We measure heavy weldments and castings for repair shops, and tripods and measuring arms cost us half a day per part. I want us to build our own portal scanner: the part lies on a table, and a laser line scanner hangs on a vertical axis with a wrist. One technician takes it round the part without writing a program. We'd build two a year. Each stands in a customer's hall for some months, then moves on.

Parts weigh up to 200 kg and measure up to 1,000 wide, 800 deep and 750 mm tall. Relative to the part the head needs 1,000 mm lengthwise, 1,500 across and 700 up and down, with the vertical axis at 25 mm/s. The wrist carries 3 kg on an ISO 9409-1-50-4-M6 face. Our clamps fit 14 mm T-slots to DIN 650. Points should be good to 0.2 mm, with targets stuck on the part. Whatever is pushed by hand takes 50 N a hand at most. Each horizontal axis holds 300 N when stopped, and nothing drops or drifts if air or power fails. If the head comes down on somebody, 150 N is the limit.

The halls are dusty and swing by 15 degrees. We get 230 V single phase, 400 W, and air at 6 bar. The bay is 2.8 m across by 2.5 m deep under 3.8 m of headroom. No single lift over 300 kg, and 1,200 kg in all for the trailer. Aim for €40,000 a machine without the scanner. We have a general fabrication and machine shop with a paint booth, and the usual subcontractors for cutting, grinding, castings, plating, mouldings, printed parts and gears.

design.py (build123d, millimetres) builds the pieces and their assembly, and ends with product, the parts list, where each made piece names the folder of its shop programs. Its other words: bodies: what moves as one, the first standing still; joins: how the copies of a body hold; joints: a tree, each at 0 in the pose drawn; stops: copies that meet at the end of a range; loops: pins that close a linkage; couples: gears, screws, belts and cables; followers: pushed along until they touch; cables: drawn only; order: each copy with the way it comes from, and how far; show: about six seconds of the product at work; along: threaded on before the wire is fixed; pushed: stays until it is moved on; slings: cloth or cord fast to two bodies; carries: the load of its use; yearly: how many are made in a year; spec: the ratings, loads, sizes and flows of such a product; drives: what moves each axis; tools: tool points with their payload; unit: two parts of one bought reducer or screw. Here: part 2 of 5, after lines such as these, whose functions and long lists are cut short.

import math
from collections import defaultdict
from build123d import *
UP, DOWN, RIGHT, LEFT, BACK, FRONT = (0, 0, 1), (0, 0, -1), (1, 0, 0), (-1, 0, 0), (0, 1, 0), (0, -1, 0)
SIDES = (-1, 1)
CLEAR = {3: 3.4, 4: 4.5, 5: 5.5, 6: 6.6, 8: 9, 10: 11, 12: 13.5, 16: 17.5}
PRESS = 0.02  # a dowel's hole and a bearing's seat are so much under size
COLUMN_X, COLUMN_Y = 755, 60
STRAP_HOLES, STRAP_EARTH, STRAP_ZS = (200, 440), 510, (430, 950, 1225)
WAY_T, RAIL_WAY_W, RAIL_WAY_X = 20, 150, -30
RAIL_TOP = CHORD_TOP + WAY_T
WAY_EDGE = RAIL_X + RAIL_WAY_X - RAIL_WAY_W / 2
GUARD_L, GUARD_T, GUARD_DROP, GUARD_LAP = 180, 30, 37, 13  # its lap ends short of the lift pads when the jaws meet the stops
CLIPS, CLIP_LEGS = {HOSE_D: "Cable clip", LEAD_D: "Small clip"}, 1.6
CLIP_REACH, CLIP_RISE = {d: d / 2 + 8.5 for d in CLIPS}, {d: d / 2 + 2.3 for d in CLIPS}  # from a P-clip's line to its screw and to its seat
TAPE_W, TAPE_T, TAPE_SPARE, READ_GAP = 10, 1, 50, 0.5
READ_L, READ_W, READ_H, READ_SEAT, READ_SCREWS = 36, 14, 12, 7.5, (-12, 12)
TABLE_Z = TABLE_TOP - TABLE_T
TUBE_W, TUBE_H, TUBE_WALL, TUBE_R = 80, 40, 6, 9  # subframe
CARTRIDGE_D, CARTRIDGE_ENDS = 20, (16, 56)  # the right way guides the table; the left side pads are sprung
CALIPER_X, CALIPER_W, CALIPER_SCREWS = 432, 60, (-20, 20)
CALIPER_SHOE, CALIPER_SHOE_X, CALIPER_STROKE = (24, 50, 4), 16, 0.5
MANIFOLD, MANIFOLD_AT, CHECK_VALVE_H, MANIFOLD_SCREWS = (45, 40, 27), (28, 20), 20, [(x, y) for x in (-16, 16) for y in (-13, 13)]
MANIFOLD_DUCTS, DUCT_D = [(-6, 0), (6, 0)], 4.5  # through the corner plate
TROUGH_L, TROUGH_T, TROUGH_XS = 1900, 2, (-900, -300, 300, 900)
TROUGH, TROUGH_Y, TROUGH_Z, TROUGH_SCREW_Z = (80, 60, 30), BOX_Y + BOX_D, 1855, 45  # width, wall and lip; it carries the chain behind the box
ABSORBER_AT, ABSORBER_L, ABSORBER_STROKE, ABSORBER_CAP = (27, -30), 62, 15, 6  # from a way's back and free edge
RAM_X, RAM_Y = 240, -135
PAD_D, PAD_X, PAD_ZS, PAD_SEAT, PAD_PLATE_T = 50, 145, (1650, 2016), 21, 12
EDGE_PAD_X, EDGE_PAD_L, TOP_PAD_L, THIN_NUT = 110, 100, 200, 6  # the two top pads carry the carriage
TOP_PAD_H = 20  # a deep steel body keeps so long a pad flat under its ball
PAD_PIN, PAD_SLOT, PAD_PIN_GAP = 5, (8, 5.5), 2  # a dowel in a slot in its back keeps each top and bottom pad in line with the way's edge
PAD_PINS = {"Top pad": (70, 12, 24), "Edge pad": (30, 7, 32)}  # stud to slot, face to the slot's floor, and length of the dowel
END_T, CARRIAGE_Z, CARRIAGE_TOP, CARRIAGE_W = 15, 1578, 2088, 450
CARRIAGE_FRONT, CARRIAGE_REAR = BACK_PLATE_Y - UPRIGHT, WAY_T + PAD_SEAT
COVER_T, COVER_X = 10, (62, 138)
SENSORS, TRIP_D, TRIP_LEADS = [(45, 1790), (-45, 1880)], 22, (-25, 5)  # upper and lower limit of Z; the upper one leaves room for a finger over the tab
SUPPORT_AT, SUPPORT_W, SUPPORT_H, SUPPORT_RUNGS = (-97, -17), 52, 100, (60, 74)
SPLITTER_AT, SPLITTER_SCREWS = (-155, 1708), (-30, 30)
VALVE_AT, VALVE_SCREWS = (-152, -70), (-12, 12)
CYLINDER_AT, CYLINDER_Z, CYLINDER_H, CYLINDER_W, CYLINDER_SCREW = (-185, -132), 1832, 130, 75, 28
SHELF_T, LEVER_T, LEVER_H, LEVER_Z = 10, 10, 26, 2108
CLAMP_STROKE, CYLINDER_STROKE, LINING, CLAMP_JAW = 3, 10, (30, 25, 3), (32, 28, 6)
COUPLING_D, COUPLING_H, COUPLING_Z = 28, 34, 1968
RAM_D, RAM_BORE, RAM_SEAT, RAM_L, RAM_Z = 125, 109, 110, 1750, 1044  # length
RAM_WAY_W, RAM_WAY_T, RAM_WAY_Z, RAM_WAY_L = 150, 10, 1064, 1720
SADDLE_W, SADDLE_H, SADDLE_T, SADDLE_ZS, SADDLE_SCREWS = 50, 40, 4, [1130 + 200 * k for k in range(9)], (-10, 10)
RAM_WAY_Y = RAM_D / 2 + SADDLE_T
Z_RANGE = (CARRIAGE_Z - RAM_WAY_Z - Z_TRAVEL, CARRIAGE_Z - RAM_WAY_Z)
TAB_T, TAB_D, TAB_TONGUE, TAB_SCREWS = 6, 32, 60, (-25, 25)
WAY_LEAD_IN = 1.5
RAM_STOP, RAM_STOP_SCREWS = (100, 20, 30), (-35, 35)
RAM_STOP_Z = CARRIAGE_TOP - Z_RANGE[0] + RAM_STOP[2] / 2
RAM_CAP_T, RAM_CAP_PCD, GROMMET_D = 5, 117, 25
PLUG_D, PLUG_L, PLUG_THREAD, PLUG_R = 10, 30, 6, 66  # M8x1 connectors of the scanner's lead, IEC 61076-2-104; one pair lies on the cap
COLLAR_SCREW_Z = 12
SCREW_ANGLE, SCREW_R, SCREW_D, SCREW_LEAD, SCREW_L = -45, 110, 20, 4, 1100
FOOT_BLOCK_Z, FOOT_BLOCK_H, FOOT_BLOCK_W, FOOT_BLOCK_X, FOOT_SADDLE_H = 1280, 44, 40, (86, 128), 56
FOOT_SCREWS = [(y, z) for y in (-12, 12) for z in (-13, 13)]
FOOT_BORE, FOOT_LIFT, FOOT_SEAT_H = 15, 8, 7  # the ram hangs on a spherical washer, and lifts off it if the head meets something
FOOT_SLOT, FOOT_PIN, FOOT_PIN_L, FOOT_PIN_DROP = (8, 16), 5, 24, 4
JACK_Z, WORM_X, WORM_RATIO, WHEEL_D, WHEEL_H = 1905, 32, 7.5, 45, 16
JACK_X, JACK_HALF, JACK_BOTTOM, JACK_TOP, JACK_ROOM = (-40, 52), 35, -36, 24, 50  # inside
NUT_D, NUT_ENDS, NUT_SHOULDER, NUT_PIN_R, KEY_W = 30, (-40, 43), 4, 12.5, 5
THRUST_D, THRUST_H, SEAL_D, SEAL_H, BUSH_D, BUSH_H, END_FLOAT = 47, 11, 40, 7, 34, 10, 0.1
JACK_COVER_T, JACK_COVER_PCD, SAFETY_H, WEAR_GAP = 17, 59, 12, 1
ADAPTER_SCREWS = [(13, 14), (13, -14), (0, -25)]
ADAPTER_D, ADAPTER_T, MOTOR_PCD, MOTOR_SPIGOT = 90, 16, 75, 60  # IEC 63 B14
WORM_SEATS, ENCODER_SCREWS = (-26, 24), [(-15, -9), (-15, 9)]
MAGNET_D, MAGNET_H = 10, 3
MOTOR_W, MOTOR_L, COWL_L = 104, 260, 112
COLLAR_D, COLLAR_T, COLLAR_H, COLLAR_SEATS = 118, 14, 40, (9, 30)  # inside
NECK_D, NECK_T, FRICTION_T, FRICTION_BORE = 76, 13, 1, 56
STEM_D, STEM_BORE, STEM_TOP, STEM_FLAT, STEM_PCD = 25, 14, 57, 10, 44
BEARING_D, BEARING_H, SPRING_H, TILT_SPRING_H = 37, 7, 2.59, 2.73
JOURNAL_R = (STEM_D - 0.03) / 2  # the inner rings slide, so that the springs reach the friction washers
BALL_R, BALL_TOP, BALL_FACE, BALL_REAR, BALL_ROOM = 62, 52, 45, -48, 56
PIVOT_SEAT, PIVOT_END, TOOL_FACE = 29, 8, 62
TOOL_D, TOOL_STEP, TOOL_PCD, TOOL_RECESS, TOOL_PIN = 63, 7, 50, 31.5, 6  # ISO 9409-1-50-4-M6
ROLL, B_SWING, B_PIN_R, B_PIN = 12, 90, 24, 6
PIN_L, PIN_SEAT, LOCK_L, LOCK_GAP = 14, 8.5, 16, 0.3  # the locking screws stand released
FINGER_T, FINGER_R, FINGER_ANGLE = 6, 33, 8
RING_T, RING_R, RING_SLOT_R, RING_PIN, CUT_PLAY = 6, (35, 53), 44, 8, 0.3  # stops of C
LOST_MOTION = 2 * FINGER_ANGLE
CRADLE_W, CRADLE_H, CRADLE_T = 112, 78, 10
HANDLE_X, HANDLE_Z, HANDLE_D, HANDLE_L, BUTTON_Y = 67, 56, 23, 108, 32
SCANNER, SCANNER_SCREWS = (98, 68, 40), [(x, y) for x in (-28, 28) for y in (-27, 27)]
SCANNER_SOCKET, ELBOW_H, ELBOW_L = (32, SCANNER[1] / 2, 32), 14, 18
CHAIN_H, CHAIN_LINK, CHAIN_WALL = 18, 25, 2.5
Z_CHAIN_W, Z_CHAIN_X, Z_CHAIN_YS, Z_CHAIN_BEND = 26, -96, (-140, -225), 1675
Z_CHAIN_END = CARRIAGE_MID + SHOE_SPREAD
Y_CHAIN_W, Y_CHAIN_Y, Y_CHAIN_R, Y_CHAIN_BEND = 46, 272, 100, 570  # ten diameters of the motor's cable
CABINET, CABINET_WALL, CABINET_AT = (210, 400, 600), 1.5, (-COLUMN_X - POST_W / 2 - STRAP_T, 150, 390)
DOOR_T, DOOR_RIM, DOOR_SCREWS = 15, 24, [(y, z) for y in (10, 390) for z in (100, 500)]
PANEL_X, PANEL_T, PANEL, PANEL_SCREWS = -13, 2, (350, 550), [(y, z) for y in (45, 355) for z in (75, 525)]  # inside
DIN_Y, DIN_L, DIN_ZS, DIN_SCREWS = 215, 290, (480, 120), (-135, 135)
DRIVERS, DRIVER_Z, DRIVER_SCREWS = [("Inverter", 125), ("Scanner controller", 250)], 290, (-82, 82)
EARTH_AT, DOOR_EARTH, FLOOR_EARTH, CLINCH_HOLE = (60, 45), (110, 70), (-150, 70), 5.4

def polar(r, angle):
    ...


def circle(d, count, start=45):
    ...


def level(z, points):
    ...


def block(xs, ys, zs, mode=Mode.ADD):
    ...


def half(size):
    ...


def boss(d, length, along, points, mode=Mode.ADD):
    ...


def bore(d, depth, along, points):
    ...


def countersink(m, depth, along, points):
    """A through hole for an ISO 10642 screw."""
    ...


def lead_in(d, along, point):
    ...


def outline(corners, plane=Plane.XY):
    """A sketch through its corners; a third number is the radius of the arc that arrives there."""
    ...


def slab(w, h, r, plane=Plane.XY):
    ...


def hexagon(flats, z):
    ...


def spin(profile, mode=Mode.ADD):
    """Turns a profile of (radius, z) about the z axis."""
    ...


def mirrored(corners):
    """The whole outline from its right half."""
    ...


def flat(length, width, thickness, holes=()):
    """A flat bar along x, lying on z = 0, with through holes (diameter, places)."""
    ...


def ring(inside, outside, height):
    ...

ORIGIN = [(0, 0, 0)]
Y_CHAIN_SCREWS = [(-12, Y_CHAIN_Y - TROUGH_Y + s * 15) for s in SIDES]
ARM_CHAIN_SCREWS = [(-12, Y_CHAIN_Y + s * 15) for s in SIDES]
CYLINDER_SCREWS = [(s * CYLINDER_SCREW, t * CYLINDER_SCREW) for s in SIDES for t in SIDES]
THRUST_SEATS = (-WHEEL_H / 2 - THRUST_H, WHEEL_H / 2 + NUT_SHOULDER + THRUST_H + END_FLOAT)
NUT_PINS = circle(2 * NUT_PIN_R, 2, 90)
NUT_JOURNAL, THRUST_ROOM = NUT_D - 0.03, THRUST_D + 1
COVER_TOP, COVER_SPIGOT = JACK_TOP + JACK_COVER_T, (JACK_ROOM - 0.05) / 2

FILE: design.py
JACK_COVER = [(THRUST_ROOM / 2, 19), (COVER_SPIGOT - 0.3, 19), (COVER_SPIGOT, 19.5), (COVER_SPIGOT, JACK_TOP), (34.5, JACK_TOP), (34.5, COVER_TOP - 1), (33.5, COVER_TOP), (SEAL_D / 2 + 0.5, COVER_TOP),
              (SEAL_D / 2, COVER_TOP - 0.5), (SEAL_D / 2, COVER_TOP - SEAL_H), (BUSH_D / 2, COVER_TOP - SEAL_H), (BUSH_D / 2, THRUST_SEATS[1]), (THRUST_ROOM / 2, THRUST_SEATS[1])]


def make_jack_cover():
    with BuildPart() as cover:
        spin(JACK_COVER)
        bore(CLEAR[4], JACK_COVER_T, UP, level(JACK_TOP, circle(JACK_COVER_PCD, 4)))
    return cover.part


ADAPTER = [(11, 4 - END_FLOAT), (11, -7), (14, -7), (14, 3 - ADAPTER_T), (MOTOR_SPIGOT / 2, 3 - ADAPTER_T), (MOTOR_SPIGOT / 2, 0.5 - ADAPTER_T), (MOTOR_SPIGOT / 2 + 0.5, -ADAPTER_T), (ADAPTER_D / 2, -ADAPTER_T),
           (ADAPTER_D / 2, -1), (ADAPTER_D / 2 - 1, 0), (12.96, 0), (12.96, 3.4), (12.5, 4 - END_FLOAT)]
ADAPTER_HOLES = [(x, -z) for x, z in ADAPTER_SCREWS]


def make_motor_adapter():
    """z from the housing's face, inward."""
    with BuildPart() as adapter:
        spin(ADAPTER)
        countersink(5, ADAPTER_T, DOWN, level(0, circle(MOTOR_PCD, 4)))
        bore(5, ADAPTER_T, DOWN, level(0, ADAPTER_HOLES))
    return adapter.part


DRIVE_NUT = [(SCREW_D / 2, NUT_ENDS[0]), (NUT_D / 2 - 0.7, NUT_ENDS[0]), (NUT_JOURNAL / 2, NUT_ENDS[0] + 1.5), (NUT_JOURNAL / 2, WHEEL_H / 2), (19.5, WHEEL_H / 2), (19.5, WHEEL_H / 2 + NUT_SHOULDER),
             (NUT_JOURNAL / 2, WHEEL_H / 2 + NUT_SHOULDER), (NUT_JOURNAL / 2, NUT_ENDS[1] - 1), (NUT_D / 2 - 0.4, NUT_ENDS[1]), (SCREW_D / 2, NUT_ENDS[1])]
KEY_L, KEY_SEAT = 14, NUT_D / 2 - 2.5


def make_drive_nut():
    """Thread Tr20x4."""
    with BuildPart() as nut:
        spin(DRIVE_NUT)
        with BuildSketch(Plane.YZ.offset(-KEY_SEAT)):
            SlotOverall(KEY_L, KEY_W, rotation=90)
        extrude(amount=-KEY_W, mode=Mode.SUBTRACT)
        bore(2.5, 9, DOWN, level(NUT_ENDS[1], NUT_PINS))
    return nut.part


SAFETY_NUT = [(SCREW_D / 2, 0), (17, 0), (17, SAFETY_H - 1), (16, SAFETY_H), (SCREW_D / 2, SAFETY_H)]


def make_safety_nut():
    """Runs unloaded, and drops onto the drive nut when that is worn through."""
    with BuildPart() as nut:
        spin(SAFETY_NUT)
        bore(2.9, SAFETY_H, UP, level(0, NUT_PINS))
    return nut.part


# ---------------------------------------------------------------- ram

SADDLE_SCREW_ZS = [z + dz for z in SADDLE_ZS for dz in SADDLE_SCREWS]
RAM_WAY_MID = RAM_WAY_Z + RAM_WAY_L / 2
COLLAR_SCREW_WAYS = level(0, circle(2, 3, 30))
Z_CHAIN_TOP = (Z_CHAIN_X, Z_CHAIN_YS[1] - RAM_Y)
GROMMETS = [(0, 0), Z_CHAIN_TOP]
Z_CHAIN_SCREWS = [(Z_CHAIN_TOP[0] + s * 20, Z_CHAIN_TOP[1]) for s in SIDES]
LEAD_LINE = Rot(0, 0, math.degrees(math.atan2(Z_CHAIN_TOP[1], Z_CHAIN_TOP[0])))  # x from grommet to grommet
CAP_CLIP = (PLUG_R + PLUG_L / 2, CLIP_REACH[PLUG_D], 0)


def make_ram_tube():
    wall, turn = (RAM_D - RAM_BORE) / 2, Rot(0, 0, SCREW_ANGLE)
    with BuildPart() as tube:
        boss(RAM_D, RAM_L, UP, ORIGIN)
        bore(RAM_BORE, RAM_L, UP, ORIGIN)
        bore(RAM_SEAT, COLLAR_H + 2, UP, ORIGIN)
        bore(5, wall + 1, FRONT, [(0, RAM_D / 2, z - RAM_Z) for z in SADDLE_SCREW_ZS])
        bore(6, wall + 4, (*polar(-1, SCREW_ANGLE), 0), [(turn * Pos(RAM_D / 2, y, FOOT_BLOCK_Z + z - RAM_Z)).position for y, z in FOOT_SCREWS])
        bore(4, 10, DOWN, level(RAM_L, circle(RAM_CAP_PCD, 4, 0)))
        for way in map(Vector, COLLAR_SCREW_WAYS):
            countersink(5, wall + 1, -way, [way * RAM_D / 2 + Vector(0, 0, COLLAR_SCREW_Z)])
    return tube.part


def make_ram_way():
    """Of the tube's alloy, so that warmth doesn't bend the ram; x is upward, z toward the beam; the two large holes trip the limit sensors."""
    with BuildPart() as way:
        block(half(RAM_WAY_L), half(RAM_WAY_W), (0, RAM_WAY_T))
        chamfer(way.faces().sort_by(Axis.X)[0].edges(), WAY_LEAD_IN)
        countersink(5, RAM_WAY_T, DOWN, [(z - RAM_WAY_MID, 0, RAM_WAY_T) for z in SADDLE_SCREW_ZS])
        bore(8, RAM_WAY_T, UP, [(RAM_STOP_Z - RAM_WAY_MID, x, 0) for x in RAM_STOP_SCREWS])
        bore(TRIP_D, RAM_WAY_T, UP, [(z - end - lead - RAM_WAY_MID, x, 0) for (x, z), end, lead in zip(SENSORS, Z_RANGE[::-1], TRIP_LEADS)])
        bore(5, 12, RIGHT, [(-RAM_WAY_L / 2, x, RAM_WAY_T / 2) for x in TAB_SCREWS])
    return way.part


def saddle(width, height, back):
    """A block that sits on the tube, from the ram's axis out along x."""
    block((RAM_D / 2 - 10, back), half(width), half(height))
    bore(RAM_D, height, UP, [(0, 0, -height / 2)])


def make_way_saddle():
    with BuildPart() as seat:
        saddle(SADDLE_W, SADDLE_H, RAM_WAY_Y)
        bore(CLEAR[5], 10, LEFT, [(RAM_WAY_Y, 0, z) for z in SADDLE_SCREWS])
    return seat.part


def make_screw_saddle():
    with BuildPart() as seat:
        saddle(FOOT_BLOCK_W, FOOT_SADDLE_H, FOOT_BLOCK_X[0])
        bore(CLEAR[6], 30, LEFT, [(FOOT_BLOCK_X[0], y, z) for y, z in FOOT_SCREWS])
    return seat.part


def make_screw_block():
    """The lift screw's end floats in the bore; its cross pin lies in the slot, against turning."""
    with BuildPart() as foot:
        block(FOOT_BLOCK_X, half(FOOT_BLOCK_W), half(FOOT_BLOCK_H))
        bore(FOOT_BORE, FOOT_BLOCK_H, UP, [(SCREW_R, 0, -FOOT_BLOCK_H / 2)])
        mouths = [(FOOT_BLOCK_X[1], y, z) for y, z in FOOT_SCREWS]
        bore(CLEAR[6], FOOT_BLOCK_X[1] - FOOT_BLOCK_X[0], LEFT, mouths)
        bore(10.5, 6, LEFT, mouths)
        block(FOOT_BLOCK_X, half(FOOT_SLOT[0]), (FOOT_BLOCK_H / 2 - FOOT_SLOT[1], FOOT_BLOCK_H / 2), Mode.SUBTRACT)
    return foot.part


def make_ram_tab():
    """The upper stop of Z; its rear corners are cut back, so that the head's handles pass."""
    with BuildPart() as tab:
        extrude(outline(mirrored([(RAM_WAY_W / 2, -3), (RAM_WAY_W / 2, 3), (TAB_TONGUE / 2, TAB_D - 3)])), TAB_T)
        fillet(tab.edges().filter_by(Axis.Z), 2)
        bore(CLEAR[5], TAB_T, UP, [(x, RAM_WAY_T / 2, 0) for x in TAB_SCREWS])
    return tab.part


def make_ram_stop():
    """The lower stop of Z."""
    return flat(RAM_STOP[0], RAM_STOP[2], RAM_STOP[1], [(CLEAR[8], [(x, 0) for x in RAM_STOP_SCREWS])])


def make_ram_cap():
    with BuildPart() as cap:
        with BuildSketch():
            Circle(RAM_D / 2 + 2)
            Polygon((-40, 40), (Z_CHAIN_TOP[0] - 30, Z_CHAIN_TOP[1] + 12), (Z_CHAIN_TOP[0] - 30, Z_CHAIN_TOP[1] - 18), (Z_CHAIN_TOP[0] + 30, Z_CHAIN_TOP[1] - 18), (30, -45), align=None)
        extrude(amount=RAM_CAP_T)
        bore(GROMMET_D, RAM_CAP_T, UP, level(0, GROMMETS))
        bore(CLEAR[4], RAM_CAP_T, UP, level(0, circle(RAM_CAP_PCD, 4, 0)))
        bore(CLEAR[5], RAM_CAP_T, UP, level(0, Z_CHAIN_SCREWS))
        bore(5, RAM_CAP_T, UP, [(LEAD_LINE * Pos(CAP_CLIP)).position])
    return cap.part


# ---------------------------------------------------------------- wrist

SPIGOT_R, SEAT_R, RING_SCREWS = (RAM_SEAT - 0.08) / 2, (BEARING_D - PRESS) / 2, circle(2 * RING_SLOT_R, 2, 0)
SPRING_Z = COLLAR_SEATS[1] + BEARING_H
COLLAR = [(SEAT_R + 0.5, -COLLAR_T), (COLLAR_D / 2 - 1, -COLLAR_T), (COLLAR_D / 2, 1 - COLLAR_T), (COLLAR_D / 2, 0), (SPIGOT_R, 0), (SPIGOT_R, COLLAR_H - 1), (SPIGOT_R - 1, COLLAR_H), (26.5, COLLAR_H),
          (26.5, SPRING_Z - 1), (SEAT_R + 0.5, SPRING_Z - 1), (SEAT_R, SPRING_Z - 1.5), (SEAT_R, COLLAR_SEATS[1]), (16.5, COLLAR_SEATS[1]), (16.5, COLLAR_SEATS[0]), (SEAT_R, COLLAR_SEATS[0]), (SEAT_R, 0.5 - COLLAR_T)]


def make_collar():
    with BuildPart() as collar:
        spin(COLLAR)
        for way in map(Vector, COLLAR_SCREW_WAYS):
            bore(5, 11, -way, [way * SPIGOT_R + Vector(0, 0, COLLAR_SCREW_Z)])
        bore(6, 13, DOWN, level(COLLAR_H, RING_SCREWS))
        bore(6.6, 25, FRONT, [(0, COLLAR_D / 2, -COLLAR_T / 2)])
        bore(6, COLLAR_D / 2, FRONT, [(0, COLLAR_D / 2, -COLLAR_T / 2)])  # locking screw of C
    return collar.part


NECK_TOP = -COLLAR_T - FRICTION_T
NECK_Z, STEM_THREAD = NECK_TOP - NECK_T, SPRING_Z + 2 * SPRING_H
STEM = [(STEM_BORE / 2, NECK_Z - 3), (9.5, NECK_Z - 3), (9.98, NECK_Z - 2.5), (9.98, NECK_Z), (NECK_D / 2 - 1, NECK_Z), (NECK_D / 2, NECK_Z + 1), (NECK_D / 2, NECK_TOP), (14, NECK_TOP), (14, 1.5), (JOURNAL_R, 1.5),
        (JOURNAL_R, STEM_TOP - 1), (STEM_D / 2 - 1, STEM_TOP), (STEM_BORE / 2, STEM_TOP)]


def make_stem():
    """Thread M25x1.5 at the top, with a flat for the stop finger."""
    with BuildPart() as stem:
        spin(STEM)
        block(half(STEM_D), (STEM_FLAT, STEM_D), (STEM_THREAD - 1, STEM_TOP), Mode.SUBTRACT)
        countersink(5, NECK_T, DOWN, level(NECK_TOP, circle(STEM_PCD, 4)))
    return stem.part


def make_friction_washer():
    return ring(FRICTION_BORE, NECK_D, FRICTION_T)


def make_stop_finger():
    with BuildPart() as finger:
        with BuildSketch():
            Circle(20)
            Polygon((0, 0), polar(FINGER_R, -90 - FINGER_ANGLE), polar(FINGER_R, -90 + FINGER_ANGLE), align=None)
            Polygon((-9, -16), polar(25, -90 - FINGER_ANGLE), polar(25, -90 + FINGER_ANGLE), (9, -16), align=None)
            Circle(STEM_D / 2 + CUT_PLAY, mode=Mode.SUBTRACT)
            with Locations((0, STEM_FLAT + CUT_PLAY)):
                Rectangle(18, 4, align=(Align.CENTER, Align.MIN))
        extrude(amount=FINGER_T)
    return finger.part


def make_stop_ring():
    """The finger drags it along its slots, so that C makes a whole turn between its stops."""
    tip, reach = FINGER_R - 6, LOST_MOTION - 0.1
    with BuildPart() as stop:
        with BuildSketch():
            Circle(RING_R[1])
            Circle(RING_R[0], mode=Mode.SUBTRACT)
            Polygon(polar(tip, 90 - FINGER_ANGLE), polar(RING_R[0] + 2, 90 - FINGER_ANGLE), polar(RING_R[0] + 2, 90 + FINGER_ANGLE), polar(tip, 90 + FINGER_ANGLE), align=None)
            for middle in (0, 180):
                SlotArc(CenterArc((0, 0), RING_SLOT_R, middle - reach, 2 * reach, mode=Mode.PRIVATE), RING_PIN + 2 * CUT_PLAY, mode=Mode.SUBTRACT)
        extrude(amount=RING_T)
    return stop.part


def chord(z):
    """The ball's radius at that distance from its centre."""
    return math.sqrt(BALL_R ** 2 - z ** 2)


BALL_FLOOR, BALL_LOCK_Z, CAP_THREAD = PIVOT_SEAT - BEARING_H + 1, (PIVOT_SEAT + BALL_FACE - BEARING_H) / 2, 8
BALL = [(BALL_ROOM / 2, BALL_REAR), (chord(BALL_REAR), BALL_REAR), (BALL_R, 0, -BALL_R), (chord(BALL_FACE), BALL_FACE, -BALL_R), (SEAT_R + 0.5, BALL_FACE), (SEAT_R, BALL_FACE - 0.5), (SEAT_R, BALL_FACE - BEARING_H),
        (16.5, BALL_FACE - BEARING_H), (16.5, PIVOT_SEAT), (SEAT_R, PIVOT_SEAT), (SEAT_R, BALL_FLOOR), (BALL_ROOM / 2 - 2, BALL_FLOOR), (BALL_ROOM / 2 - 2, BALL_REAR + CAP_THREAD + 4), (BALL_ROOM / 2, BALL_REAR + CAP_THREAD + 4)]
B_GROOVE, BALL_PILOT = (B_PIN + 0.2, 5), 20


def make_ball():
    """z toward the head, y up; thread M56x1.5 for the cap."""
    with BuildPart() as ball:
        spin(BALL)
        block(half(2 * BALL_R), (BALL_TOP, BALL_R), half(2 * BALL_R), Mode.SUBTRACT)
        bore(BALL_PILOT, 4, FRONT, [(0, BALL_TOP, 0)])
        lead_in(BALL_PILOT, FRONT, (0, BALL_TOP, 0))
        bore(STEM_BORE + 1, BALL_TOP, FRONT, [(0, BALL_TOP, 0)])
        bore(5, 10, FRONT, [(x, BALL_TOP, z) for x, z in circle(STEM_PCD, 4)])
        bore(9, BALL_R - 30, LEFT, [(BALL_R, 0, BALL_LOCK_Z)])
        bore(6, BALL_R, LEFT, [(BALL_R, 0, BALL_LOCK_Z)])  # locking screw of B
        with BuildSketch(Plane.XY.offset(BALL_FACE)):
            SlotArc(CenterArc((0, 0), B_PIN_R, 90 - B_SWING, 2 * B_SWING, mode=Mode.PRIVATE), B_GROOVE[0])
        extrude(amount=-B_GROOVE[1], mode=Mode.SUBTRACT)
    return ball.part


BALL_CAP = [(0, -BALL_R), (chord(BALL_REAR - 1), BALL_REAR - 1, -BALL_R), (chord(BALL_REAR - 1), BALL_REAR), (BALL_ROOM / 2 - 1.5, BALL_REAR), (BALL_ROOM / 2 - 1.5, BALL_REAR + 3), (BALL_ROOM / 2, BALL_REAR + 3),
            (BALL_ROOM / 2, BALL_REAR + CAP_THREAD - 1), (BALL_ROOM / 2 - 1, BALL_REAR + CAP_THREAD), (0, BALL_REAR + CAP_THREAD)]


def make_ball_cap():
    with BuildPart() as cap:
        spin(BALL_CAP)
        bore(4, 8, UP, level(-BALL_R, circle(30, 2, 0)))  # for a pin spanner
    return cap.part


PIVOT_BACK, PIVOT_THREAD = BALL_FACE + FRICTION_T, PIVOT_SEAT - BEARING_H - 2 * TILT_SPRING_H
PIVOT = [(STEM_BORE / 2, PIVOT_END), (STEM_D / 2 - 1, PIVOT_END), (JOURNAL_R, PIVOT_END + 1), (JOURNAL_R, PIVOT_BACK), (NECK_D / 2, PIVOT_BACK), (NECK_D / 2, TOOL_FACE - TOOL_STEP), (TOOL_D / 2, TOOL_FACE - TOOL_STEP), (TOOL_D / 2, TOOL_FACE - 1), (TOOL_D / 2 - 1, TOOL_FACE),
         (TOOL_RECESS / 2 + 0.5, TOOL_FACE), (TOOL_RECESS / 2, TOOL_FACE - 0.5), (TOOL_RECESS / 2, TOOL_FACE - 6), (STEM_BORE / 2, TOOL_FACE - 6)]
TOOL_PIN_AT = (0, -TOOL_PCD / 2)


def make_pivot():
    """Thread M25x1.5 at the inner end."""
    with BuildPart() as pivot:
        spin(PIVOT)
        bore(6, 10, DOWN, level(TOOL_FACE, circle(TOOL_PCD, 4)))
        bore(TOOL_PIN - PRESS, PIN_SEAT + 0.5, DOWN, [(*TOOL_PIN_AT, TOOL_FACE)])
        bore(B_PIN - PRESS, PIN_SEAT + 0.5, UP, [(0, B_PIN_R, PIVOT_BACK)])
    return pivot.part


def make_cradle():
    """Back plate and two handles; z from the tool face."""
    with BuildPart() as cradle:
        extrude(slab(CRADLE_W, CRADLE_H, 10), CRADLE_T)
        for s in SIDES:
            grip = HANDLE_L / 2 - HANDLE_D / 2
            with BuildSketch(Plane.XZ.offset(-HANDLE_L / 2)):
                with Locations((s * HANDLE_X, HANDLE_Z)):
                    RectangleRounded(HANDLE_D, HANDLE_D + 3, 9)
            extrude(amount=HANDLE_L)
            for t in SIDES:
                with BuildSketch(Plane.XY.offset(CRADLE_T - 1)):
                    with Locations((s * (CRADLE_W / 2 - 14), t * (CRADLE_H / 2 - 9))):
                        RectangleRounded(26, 16, 6)
                with BuildSketch(Plane.XY.offset(HANDLE_Z)):
                    with Locations((s * HANDLE_X, t * (grip + 1))):
                        RectangleRounded(HANDLE_D - 2, 17, 6)
                loft()
        fillet(cradle.edges().filter_by(lambda e: abs(abs(e.center().Y) - HANDLE_L / 2) < 0.01), 1.8)
        extrude(slab(SCANNER[0] + 1, SCANNER[1] + 1, 8, Plane.XY.offset(CRADLE_T)), HANDLE_Z, mode=Mode.SUBTRACT)
        boss(TOOL_RECESS - 0.4, 4, DOWN, ORIGIN)
        bore(STEM_BORE + 2, CRADLE_T + 4, DOWN, [(0, 0, CRADLE_T)])
        block(half(STEM_BORE), (0, CRADLE_H), (2, CRADLE_T), Mode.SUBTRACT)  # way of the pilot tubes and the scanner's lead
        countersink(6, CRADLE_T, DOWN, level(CRADLE_T, circle(TOOL_PCD, 4)))
        bore(TOOL_PIN + 0.4, 6, UP, [(*TOOL_PIN_AT, 0)])
        bore(5, 8, DOWN, level(CRADLE_T, SCANNER_SCREWS))
        buttons = [(s * HANDLE_X, BUTTON_Y, HANDLE_Z + HANDLE_D / 2 + 1.5) for s in SIDES]
        bore(10.4, 20, DOWN, buttons)
        bore(9, HANDLE_L / 2 - BUTTON_Y, BACK, [(x, y, z - 15) for x, y, z in buttons])
    return cradle.part


# ---------------------------------------------------------------- cabinet

CLINCH_NUTS = [(DIN_Y + y, z) for y in DIN_SCREWS for z in DIN_ZS] + [(y, DRIVER_Z + z) for _, y in DRIVERS for z in DRIVER_SCREWS]


def make_mounting_plate():
    """x along the cabinet's y, y upward."""
    with BuildPart() as panel:
        with BuildSketch():
            with Locations((CABINET[1] / 2, CABINET[2] / 2)):
                RectangleRounded(*PANEL, 5)
        extrude(amount=PANEL_T)
        bore(CLEAR[6], PANEL_T, UP, level(0, PANEL_SCREWS))
        bore(5, PANEL_T, UP, level(0, [EARTH_AT]))
        bore(CLINCH_HOLE, PANEL_T, UP, level(0, CLINCH_NUTS))
    return panel.part

# ---------------------------------------------------------------- standard parts

FLATS = {5: 8, 6: 10, 8: 13, 10: 16, 12: 18, 14: 21, 16: 24, 20: 30}
KEY = {2.5: 2, 4: 3, 5: 4, 6: 5, 8: 6}
NUT_H = {5: 4.7, 6: 5.2, 8: 6.8, 12: 10.8, 16: 14.8}


def make_cap_screw(m, length):
    with BuildPart() as screw:
        boss({2.5: 4.5, 4: 7, 5: 8.5, 6: 10, 8: 13}[m], m, UP, ORIGIN)
        chamfer(screw.edges().sort_by(Axis.Z)[-1], m / 10)
        boss(m, length, DOWN, ORIGIN)
        extrude(hexagon(KEY[m], m), -0.55 * m, mode=Mode.SUBTRACT)
    return screw.part


def make_sunk_screw(m, length):
    with BuildPart() as screw:
        spin([(0, -length), (m / 2, -length), (m / 2, -0.62 * m), (1.12 * m, 0), (0, 0)])
        extrude(hexagon({5: 3, 6: 4, 8: 5, 10: 6}[m], 0), -0.44 * m, mode=Mode.SUBTRACT)
    return screw.part


def make_button_screw(m, length):
    r = {4: 3.8, 5: 4.75, 6: 5.25, 8: 7}[m]
    with BuildPart() as screw:
        spin([(0, -length), (m / 2, -length), (m / 2, 0), (r, 0), (r, 0.08 * m), (0.4 * r, 0.55 * m, -1.2 * r), (0, 0.55 * m)])
        extrude(hexagon(0.6 * m, 0.55 * m), -0.35 * m, mode=Mode.SUBTRACT)
    return screw.part


def make_hex_bolt(m, length):
    with BuildPart() as bolt:
        extrude(hexagon(FLATS[m], 0), {10: 6.4, 16: 10}[m])
        boss(m, length, DOWN, ORIGIN)
    return bolt.part


def make_set_screw(m, length):
    with BuildPart() as screw:
        boss(m, length, DOWN, ORIGIN)
        extrude(hexagon(m / 2, 0), -0.7 * m, mode=Mode.SUBTRACT)
    return screw.part


def make_stud(m, length):
    with BuildPart() as stud:
        boss(m, length, DOWN, ORIGIN)
        chamfer(stud.edges().filter_by(GeomType.CIRCLE), 0.6)
    return stud.part


def make_dowel(d, length):
    with BuildPart() as pin:
        boss(d, length, UP, ORIGIN)
        chamfer(pin.edges().filter_by(GeomType.CIRCLE), d / 10)
    return pin.part


def make_nut(m, height=None):
    with BuildPart() as nut:
        extrude(hexagon(FLATS[m], 0), height or NUT_H[m])
        bore(m, height or NUT_H[m], UP, ORIGIN)
    return nut.part


def make_lock_nut(m):
    with BuildPart() as nut:
        extrude(hexagon(FLATS[m], 0), NUT_H[m])
        spin([(m / 2, NUT_H[m]), (0.47 * FLATS[m], NUT_H[m]), (0.47 * FLATS[m], 1.1 * m), (0.4 * FLATS[m], 1.2 * m), (m / 2, 1.2 * m)])
        bore(m, NUT_H[m], UP, ORIGIN)
    return nut.part


def make_clinch_nut():
    with BuildPart() as nut:
        spin([(2, -0.9), (CLINCH_HOLE / 2, -0.9), (CLINCH_HOLE / 2, 0), (3.95, 0), (3.95, 2), (2, 2)])
    return nut.part


def make_locking_screw():
    """From its brass tip."""
    with BuildPart() as screw:
        spin([(0, 0), (1.45, 0), (1.45, 1.4), (2.4, 1.4), (3, 2), (3, LOCK_L), (0, LOCK_L)])
        extrude(hexagon(3, LOCK_L), -3.5, mode=Mode.SUBTRACT)
    return screw.part


def make_grease_nipple():
    with BuildPart() as nipple:
        spin([(0, -5.5), (3, -5.5), (3, 3), (2.45, 4.4), (2.45, 5.8), (3.25, 6.8), (3.25, 7.9), (1.6, 10.5), (0, 10.5)])
        extrude(hexagon(7, 0), 3)
    return nipple.part


def make_cable_clip(d):
    """From its screw; the line runs along y. Band and lining are one piece."""
    reach, rise = CLIP_REACH[d], CLIP_RISE[d]
    with BuildPart() as clip:
        block((-reach, 6), half(12), (0, CLIP_LEGS))
        boss(2 * rise - 0.2, 12, BACK, [(-reach, -6, rise)])
        bore(d, 12, BACK, [(-reach, -6, rise)])
        bore(5.3, CLIP_LEGS, UP, ORIGIN)
    return clip.part


def raceway(d, outside, width, gap):
    """The line between a ball bearing's rings; the balls are drawn as a rim of the inner one."""
    r, rise = d / 2 + 0.16 * (outside - d) + gap, 0.1 * (outside - d)
    return [(r, 0), (r, 0.3 * width - gap), (r + rise, 0.3 * width - gap), (r + rise, 0.7 * width + gap), (r, 0.7 * width + gap), (r, width)]


def make_inner_ring(d, outside, width):
    with BuildPart() as inner:
        spin([(d / 2, 0), *raceway(d, outside, width, 0), (d / 2, width)])
    return inner.part


def make_outer_ring(d, outside, width):
    with BuildPart() as outer:
        spin([(outside / 2, 0), *raceway(d, outside, width, 0.04), (outside / 2, width)])
    return outer.part


def make_thrust_washer():
    """The shaft washer of an axial bearing; its balls and cage are one with it."""
    with BuildPart() as washer:
        spin([(NUT_D / 2, 0), (23.2, 0), (23.2, 3.2), (22, 3.2), (22, 7.75), (16.5, 7.75), (16.5, 3.2), (NUT_D / 2, 3.2)])
    return washer.part


def make_thrust_seat():
    with BuildPart() as washer:
        spin([(16, 7.8), (THRUST_D / 2, 7.8), (THRUST_D / 2, THRUST_H), (16, THRUST_H)])
    return washer.part


def make_seal(d, outside, width):
    """Its lip is drawn free."""
    r, rim = d / 2 - 0.2, outside / 2
    with BuildPart() as seal:
        spin([(r + 1, 0), (rim, 0), (rim, width), (rim - 1.5, width), (rim - 1.5, 1.5), (r + 2, 1.5), (r + 2, width - 1), (r + 1, width - 1), (r, width - 2), (r, width - 2.5)])
    return seal.part


def make_o_ring(d, cord):
    """Drawn free, about its middle plane."""
    with BuildPart() as seal:
        Torus((d + cord) / 2, cord / 2)
    return seal.part


def make_disc_spring(height):
    """As fitted, bearing on z = 0 at its bore."""
    with BuildPart() as spring:
        spin([(12.7, 0), (14, 0), (25, height - 1.25), (25, height), (23.7, height), (12.7, 1.25)])
    return spring.part


DOME_R = 17  # DIN 6319, for M12


def dome(r):
    """A point on the spherical washer's face."""
    return r, math.sqrt(DOME_R ** 2 - r ** 2) - 11


def make_spherical_washer():
    with BuildPart() as washer:
        spin([(6.5, 0), (12, 0), dome(12), (*dome(6.5), -DOME_R)])
    return washer.part


def make_washer_seat():
    """Its cone is drawn as the washer's sphere."""
    with BuildPart() as seat:
        spin([dome(7.1), (*dome(11), DOME_R), (12, dome(11)[1]), (12, FOOT_SEAT_H), (7.1, FOOT_SEAT_H)])
    return seat.part


def make_ring_nut():
    with BuildPart() as nut:
        spin([(JOURNAL_R, 0), (16, 0), (19, 2), (19, 7), (JOURNAL_R, 7)])
        with PolarLocations(19, 4):
            Box(4, 5, 20, mode=Mode.SUBTRACT)
    return nut.part


def make_shoulder_screw():
    with BuildPart() as screw:
        spin([(0, -11), (3, -11), (3, -2.6), (2.3, -2.6), (2.3, 0), (RING_PIN / 2, 0), (RING_PIN / 2, 10), (6.5, 10), (6.5, 15.5), (0, 15.5)])
        extrude(hexagon(4, 15.5), -3.3, mode=Mode.SUBTRACT)
    return screw.part


def make_insert():
    with BuildPart() as insert:
        boss(5, 8, DOWN, ORIGIN)
        bore(4, 8, DOWN, ORIGIN)
    return insert.part


def make_key():
    with BuildPart() as key:
        with BuildSketch():
            SlotOverall(KEY_L, KEY_W)
        extrude(amount=KEY_W)
    return key.part


def make_guard():
    """A foam angle over the way's end; y from that end, z from the way's top."""
    with BuildPart() as guard:
        with BuildSketch(Plane.YZ) as section:
            Polygon((0, 0), (GUARD_LAP, 0), (GUARD_LAP, 11), (-GUARD_T, 11), (-GUARD_T, -GUARD_DROP), (0, -GUARD_DROP), align=None)
            fillet(section.vertices().filter_by(lambda v: v.X < -1 and v.Y > 1), 16)
            fillet(section.vertices().filter_by(lambda v: (v.X > GUARD_LAP - 1 and v.Y > 1) or (v.X < -1 and v.Y < 1 - GUARD_DROP)), 7)
        extrude(amount=GUARD_L / 2, both=True)
    return guard.part


# ---------------------------------------------------------------- bearings and drives, as bought

PAD_STUDS = {"Face pad": (15, 33), "Lift pad": (22, 52), "Edge pad": (14, 48), "Top pad": (22, 48)}


def ball_stud(pad, back):
    """Neck and M12x1 stud on the back of a pad whose face is z = 0."""
    start, end = PAD_STUDS[pad]
    boss(8, start - back, UP, [(0, 0, back)])
    boss(12, end - start, UP, [(0, 0, start)])
    extrude(hexagon(6, end), -5, mode=Mode.SUBTRACT)


def pin_slot(pad, back):
    x, floor, _ = PAD_PINS[pad]
    with BuildSketch(Plane.XY.offset(floor)) as slot:
        with Locations((x, 0)):
            SlotOverall(*PAD_SLOT)
    extrude(slot.sketch, back - floor, mode=Mode.SUBTRACT)


def make_face_pad():
    with BuildPart() as pad:
        spin([(0, 0), (PAD_D / 2, 0), (PAD_D / 2, 10), (PAD_D / 2 - 3, 13), (0, 13)])
        ball_stud("Face pad", 13)
    return pad.part


def make_lift_pad():
    with BuildPart() as pad:
        extrude(slab(100, 50, 4), 18)
        ball_stud("Lift pad", 18)
    return pad.part


def make_edge_pad(length):
    with BuildPart() as pad:
        extrude(slab(length, 18, 3), 12)
        ball_stud("Edge pad", 12)
        pin_slot("Edge pad", 12)
    return pad.part


def make_top_pad():
    with BuildPart() as pad:
        extrude(slab(TOP_PAD_L, 18, 3), TOP_PAD_H)
        ball_stud("Top pad", TOP_PAD_H)
        pin_slot("Top pad", TOP_PAD_H)
    return pad.part


def make_sprung_pad():
    with BuildPart() as pad:
        extrude(slab(EDGE_PAD_L, 18, 3), 12)
        spin([(0, 12), (4, 12), (4, 14), (6, 14), (6, 36), (0, 36)])
    return pad.part


def make_pad_cartridge():
    """Its spring is inside; z from the pad's face."""
    start, end = CARTRIDGE_ENDS
    with BuildPart() as cartridge:
        boss(CARTRIDGE_D, end - start, UP, [(0, 0, start)])
        bore(12.04, 22, UP, [(0, 0, start)])
        extrude(hexagon(8, end), -6, mode=Mode.SUBTRACT)
    return cartridge.part


CALIPER_TOP = TABLE_Z - TUBE_H - RAIL_TOP


def make_caliper():
    """x from the way's inner edge, z from its top."""
    (w, length, t), mid = CALIPER_SHOE, Plane((CALIPER_SHOE_X, 0, -WAY_T / 2))
    with BuildPart() as caliper:
        block((-55, 32), half(CALIPER_W), (-34, CALIPER_TOP - 2))
        block((-3, 32), half(CALIPER_W), (-WAY_T - 1, 1), Mode.SUBTRACT)
        extrude(slab(w + 0.04, length + 0.04, 4.02, mid), WAY_T / 2 + t + CALIPER_STROKE, both=True, mode=Mode.SUBTRACT)
        block((-80, -10), half(CALIPER_W), (CALIPER_TOP - 8, CALIPER_TOP))
        boss(56, 46, DOWN, [(-10, 0, -34)])
        bore(CLEAR[6], 8, DOWN, [(CALIPER_X - WAY_EDGE, y, CALIPER_TOP) for y in CALIPER_SCREWS])
    return caliper.part


def make_caliper_shoe():
    with BuildPart() as shoe:
        extrude(slab(*CALIPER_SHOE[:2], 4), CALIPER_SHOE[2])
    return shoe.part


ABSORBER_NOSE, END_SWITCH_L, END_SWITCH_REACH = ABSORBER_CAP + ABSORBER_STROKE, 14, 20


def make_absorber(d, length, stroke):
    """z from the face of its plunger."""
    nose = ABSORBER_CAP + stroke
    with BuildPart() as body:
        boss(d, length, UP, [(0, 0, nose)])
        bore(4.04, 2 * stroke, UP, [(0, 0, nose)])
        extrude(hexagon(5, nose + length), -4, mode=Mode.SUBTRACT)
    return body.part


def make_absorber_plunger(stroke):
    with BuildPart() as plunger:
        boss(10, ABSORBER_CAP, UP, ORIGIN)
        boss(4, ABSORBER_CAP + 2 * stroke, UP, ORIGIN)
    return plunger.part


def polygon_xz(corners):
    return Face(Wire.make_polygon([(x, 0, z) for x, z in corners]))


def make_worm_wheel():
    """At its pitch circle."""
    with BuildPart() as wheel:
        boss(WHEEL_D - 0.4, WHEEL_H, UP, [(0, 0, -WHEEL_H / 2)])
        bore(NUT_D, WHEEL_H, UP, [(0, 0, -WHEEL_H / 2)])
        block((-KEY_SEAT - KEY_W - 0.2, 0), half(KEY_W), half(WHEEL_H), Mode.SUBTRACT)
    return wheel.part


MOTOR_FACE = -JACK_HALF - ADAPTER_T


def make_worm():
    """Its hollow end takes the motor's shaft."""
    near, far, r = *WORM_SEATS, WORM_X - WHEEL_D / 2 - 0.2
    with BuildPart() as worm:
        spin([(5.5, MOTOR_FACE + 4), (8.5, MOTOR_FACE + 4), (8.5, near), (9.8, near), (9.8, near + 3), (7.4, near + 4), (7.4, -14), (r, -13), (r, 13), (7.4, 14), (7.4, far - END_FLOAT), (6, far - END_FLOAT), (6, far + 5),
              (0, far + 5), (0, MOTOR_FACE + 24), (5.5, MOTOR_FACE + 24)])
        block(half(4), (0, 7.2), (MOTOR_FACE, MOTOR_FACE + 23), Mode.SUBTRACT)
    return worm.part


TERMINAL_BOX, TERMINAL_LID, TERMINAL_GLAND = ((-42, 42), (36, 80), (COWL_L - MOTOR_L + 2, -48)), 16, (53, -122)


def make_motor_case():
    """z = 0 is the flange, +y is downward."""
    rear = COWL_L - MOTOR_L
    with BuildPart() as case:
        spin([(0, 2.5), (MOTOR_SPIGOT / 2 - 0.02, 2.5), (MOTOR_SPIGOT / 2 - 0.02, 0), (ADAPTER_D / 2, 0), (ADAPTER_D / 2, -12), (34, -14), (34, -22), (49, -28), (49, -36), (41, -36), (41, rear),
              (46, rear), (46, rear - 14), (38, rear - 14), (38, rear - 62), (0, rear - 62)])  # the brake is the last step
        with Locations((0, 0, (rear - 36) / 2)):
            with PolarLocations(45, 24):
                Box(10, 2.5, -rear - 36)
        (x0, x1), (y0, y1), (z0, z1) = TERMINAL_BOX
        extrude(slab(x1 - x0, z1 - z0, 8, Plane((0, y0, (z0 + z1) / 2), x_dir=RIGHT, z_dir=BACK)), y1 - y0 - TERMINAL_LID)
        extrude(slab(x1 - x0 + 4, z1 - z0 + 4, 10, Plane((0, y1 - TERMINAL_LID, (z0 + z1) / 2), x_dir=RIGHT, z_dir=BACK)), TERMINAL_LID, taper=10)
        boss(20, 14, LEFT, [(x0, *TERMINAL_GLAND)])
        bore(5, 10, DOWN, level(0, circle(MOTOR_PCD, 4)))
        bore(12.1, MOTOR_L, DOWN, [(0, 0, 3)])
        bore(47, 90.2, DOWN, [(0, 0, -44.9)])
    return case.part


def make_motor_rotor():
    with BuildPart() as rotor:
        spin([(0, 23), (5.5, 23), (5.5, 0), (6, 0), (6, -45), (23, -45), (23, -135), (6, -135), (6, -216), (40, -216), (40, -218), (9, -218), (9, -236), (0, -236)])
        block(half(4), (3, 7), (5, 21))
        with Locations((0, 0, -226)):
            with PolarLocations(24, 7):
                Box(32, 2, 18)
    return rotor.part


def make_motor_cowl():
    front, wall = COWL_L - MOTOR_L, 1.5
    with BuildPart() as cowl:
        for inset, mode in ((0, Mode.ADD), (wall, Mode.SUBTRACT)):
            loft([slab(w - 2 * inset, w - 2 * inset, r - inset, Plane.XY.offset(z))
                  for w, r, z in ((MOTOR_W, 36, front), (MOTOR_W, 36, 22 - MOTOR_L), (MOTOR_W - 7, 30, 7 - MOTOR_L), (MOTOR_W - 24, 20, inset - MOTOR_L))], ruled=True, mode=mode)
        with Locations((0, 0, front - 6)):
            with PolarLocations((46 + MOTOR_W / 2 - 1) / 2, 4):
                Box(MOTOR_W / 2 - 47, 10, 10)
        with Locations(*[(8 * i, 8 * j, -MOTOR_L) for i in range(-4, 5) for j in range(-4, 5) if 0 < abs(i) + abs(j) < 7]):
            Box(5.5, 5.5, 6, mode=Mode.SUBTRACT)
    return cowl.part


SHANK_L, SHANK_THREAD = FOOT_LIFT + FOOT_BLOCK_H + FOOT_SEAT_H + 18, 22


def make_lift_screw():
    """z from the shoulder of its foot; the helix is drawn as rings."""
    crest, root, turns = SCREW_D / 2, SCREW_D / 2 - 2.25, SCREW_L // SCREW_LEAD
    flanks = [(r, SCREW_LEAD * k + z) for k in range(turns) for r, z in ((crest, 0), (crest, 1.4), (root, 2), (root, 3.4))]
    with BuildPart() as screw:
        revolve(polygon_xz([(0, -SHANK_L), (6, -SHANK_L), (6, 0), *flanks, (0, flanks[-1][1])]), Axis.Z)
        bore(FOOT_PIN - PRESS, SCREW_D, RIGHT, [(-crest, 0, -FOOT_LIFT - FOOT_PIN_DROP)])
    return screw.part


PISTON_Z, PISTON_H = 99, 12  # with the clamp shut


def make_clamp_cylinder():
    with BuildPart() as cylinder:
        extrude(slab(CYLINDER_W, CYLINDER_W, 9), 20)
        extrude(slab(CYLINDER_W, CYLINDER_W, 9, Plane.XY.offset(CYLINDER_H)), -12)
        boss(68, CYLINDER_H, UP, ORIGIN)
        boss(6, CYLINDER_H, UP, level(0, CYLINDER_SCREWS))
        bore(6, 12, UP, level(0, CYLINDER_SCREWS))
        bore(58, PISTON_Z - CLAMP_STROKE - 20, UP, [(0, 0, 20)])
        bore(63, PISTON_H + CYLINDER_STROKE, UP, [(0, 0, PISTON_Z - CLAMP_STROKE)])
        bore(12.1, 20, DOWN, [(0, 0, CYLINDER_H)])
    return cylinder.part


ROD_END = COUPLING_Z - CYLINDER_Z


def make_clamp_piston():
    with BuildPart() as piston:
        spin([(0, PISTON_Z), (31.45, PISTON_Z), (31.45, PISTON_Z + PISTON_H), (6, PISTON_Z + PISTON_H), (6, ROD_END), (4, ROD_END), (4, ROD_END + 14), (0, ROD_END + 14)])
    return piston.part


def make_clevis():
    """From its pin."""
    with BuildPart() as clevis:
        block(half(20), half(16), (-32, 10))
        chamfer(clevis.edges().filter_by(Axis.X).group_by(Axis.Z)[-1], 4)
        block(half(LEVER_T + 0.4), half(16), (-15, 10), Mode.SUBTRACT)
        bore(8, 20, RIGHT, [(-10, 0, 0)])
        bore(8, 17, UP, [(0, 0, -32)])
    return clevis.part


def make_lining():
    return flat(*LINING)


# ---------------------------------------------------------------- air, sensors and electrics, as bought

def make_sensor():
    with BuildPart() as sensor:
        boss(12, 50, DOWN, ORIGIN)
        boss(9, 10, DOWN, [(0, 0, -50)])
    return sensor.part


def make_tape(travel):
    return flat(travel[1] - travel[0] + TAPE_SPARE, TAPE_W, TAPE_T)


def make_read_head():
    """From its seat; x along the tape."""
    with BuildPart() as head:
        extrude(slab(READ_L, READ_W, 2), READ_H)
        mouths = [(x, 0, READ_H) for x in READ_SCREWS]
        bore(CLEAR[4], READ_H, DOWN, mouths)
        bore(8, READ_H - READ_SEAT, DOWN, mouths)
    return head.part


def make_end_switch():
    """A collar on the absorber's nose that senses its plunger; the lead leaves along x."""
    with BuildPart() as switch:
        boss(17, END_SWITCH_L, UP, ORIGIN)
        block((0, END_SWITCH_REACH), half(10), (0, END_SWITCH_L))
        bore(12, END_SWITCH_L, UP, ORIGIN)
    return switch.part


def make_encoder():
    """Reads the magnet on the worm's tip; its closed flange is the lid of the worm's bore."""
    with BuildPart() as case:
        extrude(slab(32, 28, 4, Plane((-5, 0, 0))), 3)
        boss(20, 16, UP, ORIGIN)
        bore(CLEAR[4], 3, UP, level(0, ENCODER_SCREWS))
    return case.part


def make_magnet():
    with BuildPart() as magnet:
        boss(MAGNET_D, MAGNET_H, UP, ORIGIN)
    return magnet.part


def make_grommet():
    with BuildPart() as bush:
        spin([(10, 0), (GROMMET_D / 2, 0), (GROMMET_D / 2, RAM_CAP_T), (14.5, RAM_CAP_T), (14.5, RAM_CAP_T + 1), (13.5, RAM_CAP_T + 2), (11.5, RAM_CAP_T + 2), (10, RAM_CAP_T + 0.5)])
    return bush.part


def make_splitter():
    with BuildPart() as box:
        extrude(slab(32, 76, 12), 10)
        extrude(slab(32, 48, 4), 18)
        with Locations((0, 0, 18)):
            with GridLocations(16, 26, 2, 2):
                Cylinder(6, 10, align=(Align.CENTER, Align.CENTER, Align.MIN))
        bore(CLEAR[4], 10, UP, [(0, y, 0) for y in SPLITTER_SCREWS])
    return box.part


def make_valve():
    with BuildPart() as valve:
        extrude(slab(30, 42, 3), 28)
        block(half(30), half(14), (28, 48))
        bore(CLEAR[5], 28, UP, [(0, y, 0) for y in VALVE_SCREWS])
    return valve.part


MANIFOLD_PORTS = [(x, MANIFOLD[1] / 2, -20) for x, _ in MANIFOLD_DUCTS]


def make_manifold():
    """z from its top."""
    with BuildPart() as body:
        extrude(slab(*MANIFOLD[:2], 2), -MANIFOLD[2])
        bore(5, 12, DOWN, level(0, MANIFOLD_SCREWS))
        bore(DUCT_D, 23, DOWN, level(0, MANIFOLD_DUCTS))
        bore(4.1, MANIFOLD[1] / 2, FRONT, MANIFOLD_PORTS)
    return body.part


def make_check_valve():
    with BuildPart() as body:
        extrude(slab(*MANIFOLD[:2], 2), CHECK_VALVE_H)
        bore(CLEAR[5], CHECK_VALVE_H, UP, level(0, MANIFOLD_SCREWS))
        bore(DUCT_D, 8, UP, level(0, MANIFOLD_DUCTS))
    return body.part


def make_cable_support():
    """From its screw."""
    wire, y = 4, -10
    with BuildPart() as support:
        block(half(SUPPORT_W + 6), (y - 3, 7), (0, 2))
        boss(wire, SUPPORT_H, UP, [(x, y, 0) for x in half(SUPPORT_W)])
        boss(wire - 1, SUPPORT_W, RIGHT, [(-SUPPORT_W / 2, y, z) for z in SUPPORT_RUNGS])
        bore(CLEAR[5], 2, UP, ORIGIN)
    return support.part


FILTER_OUT = -49


def make_fine_filter():
    with BuildPart() as case:
        block(half(20), (FILTER_OUT, 9), (0, 4))
        boss(24, 72, DOWN, [(0, FILTER_OUT, 6)])
        boss(9, 10, DOWN, [(0, FILTER_OUT, -66)])
        bore(CLEAR[5], 4, UP, ORIGIN)
    return case.part


def make_pressure_switch():
    with BuildPart() as switch:
        spin([(0, -8), (4, -8), (4, 0), (9, 0), (9, 10), (27, 14), (27, 26), (14, 34), (5, 34), (5, 46), (0, 46)])
    return switch.part


def chain(width, r, legs):
    """An energy chain bent about the origin, its legs along +x at y = -r and +r."""
    h = CHAIN_H / 2
    loop = [(legs[0], -r - h), (legs[0], -r + h), (0, -r + h), (h - r, 0, r - h), (0, r - h, r - h), (legs[1], r - h), (legs[1], r + h), (0, r + h), (-r - h, 0, -r - h), (0, -r - h, -r - h)]
    links = [Pos(CHAIN_LINK * (k + 0.5), s * r) for s, leg in zip(SIDES, legs) for k in range(int(leg // CHAIN_LINK))]
    count = int(math.pi * r // CHAIN_LINK)
    links += [Rot(0, 0, 180 * (k + 0.5) / count) * Pos(0, r) for k in range(count)]
    extrude(outline(loop), width / 2, both=True)
    with Locations(*links):
        Cylinder(2.5, width, mode=Mode.SUBTRACT)
    extrude(outline(loop), width / 2 - CHAIN_WALL, both=True, mode=Mode.SUBTRACT)
    with Locations(*links):
        with GridLocations(0, CHAIN_H - 2.4, 1, 2):
            Box(12, 1.6, width - 1)


def chain_end(width, y, start, end):
    """Two forks, pinned to the last link of the leg that is start long."""
    pin = CHAIN_LINK * (start // CHAIN_LINK - 0.5)
    for s in SIDES:
        outer, inner = s * (width / 2 + 2), s * (width / 2 - CHAIN_WALL - 1.3)
        block((pin - 6, end), (y - CHAIN_H / 2, y + CHAIN_H / 2), (s * (width / 2 + 0.1), outer))
        block((pin - 6, start + 4), (y - 6, y + 6), (inner + s * 1.2, inner))
        block((start + 1, start + 4), (y - 6, y + 6), (outer, inner))
        boss(4.8, abs(outer - inner), (0, 0, -s), [(pin, y, outer)])


Z_CHAIN_R = (Z_CHAIN_YS[0] - Z_CHAIN_YS[1]) / 2
Z_CHAIN_ENDS = (Z_CHAIN_END - Z_CHAIN_BEND, RAM_Z + RAM_L - Z_CHAIN_BEND)
Z_CHAIN_LEGS = (Z_CHAIN_ENDS[0] - 8, Z_CHAIN_ENDS[1] - 19)
Z_CHAIN_FOOT = sum(Z_CHAIN_YS) / 2 - CARRIAGE_FRONT + COVER_T
Z_CHAIN_THREADS = [(Z_CHAIN_ENDS[1], Z_CHAIN_R, x - Z_CHAIN_X) for x, _ in Z_CHAIN_SCREWS]


def make_ram_chain():
    """x is upward, y toward the front."""
    with BuildPart() as links:
        chain(Z_CHAIN_W, Z_CHAIN_R, Z_CHAIN_LEGS)
    return links.part


def make_ram_chain_foot():
    fixed, back = Z_CHAIN_ENDS[0], -Z_CHAIN_R - CHAIN_H / 2
    with BuildPart() as foot:
        block((fixed - 7, fixed + 12), (Z_CHAIN_FOOT, back + 1), half(Z_CHAIN_W + 4))
        chain_end(Z_CHAIN_W, -Z_CHAIN_R, Z_CHAIN_LEGS[0], fixed + 12)
        bore(CLEAR[5], 40, FRONT, [(fixed, back + 1, 0)])
        bore(9.5, 8, FRONT, [(fixed, back + 1, 0)])
    return foot.part


def make_ram_chain_head():
    top = Z_CHAIN_ENDS[1]
    with BuildPart() as head:
        block((top - 10, top), (Z_CHAIN_R - CHAIN_H / 2 - 3, Z_CHAIN_R + CHAIN_H / 2 + 3), half(2 * Z_CHAIN_W))
        block((top - 10, top), (Z_CHAIN_R - CHAIN_H / 2, Z_CHAIN_R + CHAIN_H / 2), half(Z_CHAIN_W - 2), Mode.SUBTRACT)
        chain_end(Z_CHAIN_W, Z_CHAIN_R, Z_CHAIN_LEGS[1], top)
        bore(5, 10, LEFT, Z_CHAIN_THREADS)
    return head.part


Y_CHAIN_Z = TROUGH_Z + TROUGH_T + CHAIN_H / 2 + Y_CHAIN_R
Y_CHAIN_LEGS = (Y_CHAIN_BEND, Y_CHAIN_BEND - RAM_X)
Y_CHAIN_THREADS = [(Y_CHAIN_LEGS[1] - x, CARRIAGE_TOP - Y_CHAIN_Z, y - Y_CHAIN_Y) for x, y in ARM_CHAIN_SCREWS]
LANES = {name: Y_CHAIN_Y + y for name, y in (("scanner", -17), ("air", -10), ("trunk", -3), ("motor", 7), ("earth", 16))}


def make_beam_chain():
    """x is toward the left, y upward."""
    with BuildPart() as links:
        chain(Y_CHAIN_W, Y_CHAIN_R, Y_CHAIN_LEGS)
    return links.part


def comb(x, y):
    """Strain relief: a tooth for each line, which is tied to it."""
    with Locations((x + 7, y + 1, 0)):
        with Locations(*[(0, 0, lane - Y_CHAIN_Y) for lane in LANES.values()]):
            Box(16, 2, 5)


def make_beam_chain_foot():
    fixed, floor = Y_CHAIN_LEGS[0], -Y_CHAIN_R - CHAIN_H / 2
    with BuildPart() as foot:
        block((fixed + 1, fixed + 22), (floor, floor + 2), half(Y_CHAIN_W + 4))
        chain_end(Y_CHAIN_W, -Y_CHAIN_R, fixed, fixed + 22)
        comb(fixed + 22, floor)
        bore(CLEAR[5], 2, BACK, [(fixed - x, floor, y + TROUGH_Y - Y_CHAIN_Y) for x, y in Y_CHAIN_SCREWS])
    return foot.part


def make_beam_chain_head():
    moving = Y_CHAIN_LEGS[1]
    with BuildPart() as head:
        block((moving + 1, moving + 22), (Y_CHAIN_R + CHAIN_H / 2 - 2, CARRIAGE_TOP - Y_CHAIN_Z), half(Y_CHAIN_W + 4))
        chain_end(Y_CHAIN_W, Y_CHAIN_R, moving, moving + 22)
        comb(moving + 22, Y_CHAIN_R + CHAIN_H / 2 - 2)
        bore(5, 12, FRONT, Y_CHAIN_THREADS)
    return head.part


def make_scanner():
    """Two cameras and the laser look out of its underside."""
    w, h, d = SCANNER
    with BuildPart() as case:
        extrude(slab(w, h, 8), d)
        fillet(case.edges().group_by(Axis.Z)[-1], 3)
        bore(CLEAR[4], d, UP, level(0, SCANNER_SCREWS))
        bore(16, 2, BACK, [(x, -h / 2, d / 2) for x in SCANNER_LENSES])
        boss(8, PLUG_THREAD, BACK, [SCANNER_SOCKET])
    return case.part


SCANNER_LENSES = (-32, 0, 32)


def make_scanner_lens():
    with BuildPart() as lens:
        boss(16, 1.5, UP, ORIGIN)
    return lens.part


def make_scanner_plug():
    """An elbow; its ring nut is drawn as one with it."""
    with BuildPart() as plug:
        boss(PLUG_D, ELBOW_H + 5, UP, ORIGIN)
        boss(8, ELBOW_L, RIGHT, [(0, 0, ELBOW_H)])
        bore(8, PLUG_THREAD + 1, UP, ORIGIN)
    return plug.part


def make_lead_socket():
    with BuildPart() as body:
        spin([(4, 0), (PLUG_D / 2, 0), (PLUG_D / 2, PLUG_L - 6), (3, PLUG_L), (0, PLUG_L), (0, PLUG_THREAD + 1), (4, PLUG_THREAD + 1)])
    return body.part


def make_lead_plug():
    with BuildPart() as plug:
        spin([(0, -PLUG_L), (3, -PLUG_L), (PLUG_D / 2, 6 - PLUG_L), (PLUG_D / 2, 0), (4, 0), (4, PLUG_THREAD), (0, PLUG_THREAD)])
    return plug.part


def make_release_button():
    with BuildPart() as button:
        spin([(0, -12), (5, -12), (5, 0), (8, 0), (8, 2), (6.5, 2), (6.5, 4.5), (5.5, 5.5), (0, 5.5)])
    return button.part


GLAND_THREADS = {"Gland": 20, "Small gland": 12, "Mains plug": 20, "Data socket": 20}
CABINET_SCREWS = [(y + COLUMN_Y - CABINET_AT[1], z - CABINET_AT[2]) for y in STRAP_HOLES for z in STRAP_ZS[:2]]
EARTH_STUD, FLOOR_STUD, DOOR_STUD = 10, (*FLOOR_EARTH, CABINET_WALL), (CABINET_WALL - CABINET[0] - DOOR_T, *DOOR_EARTH)
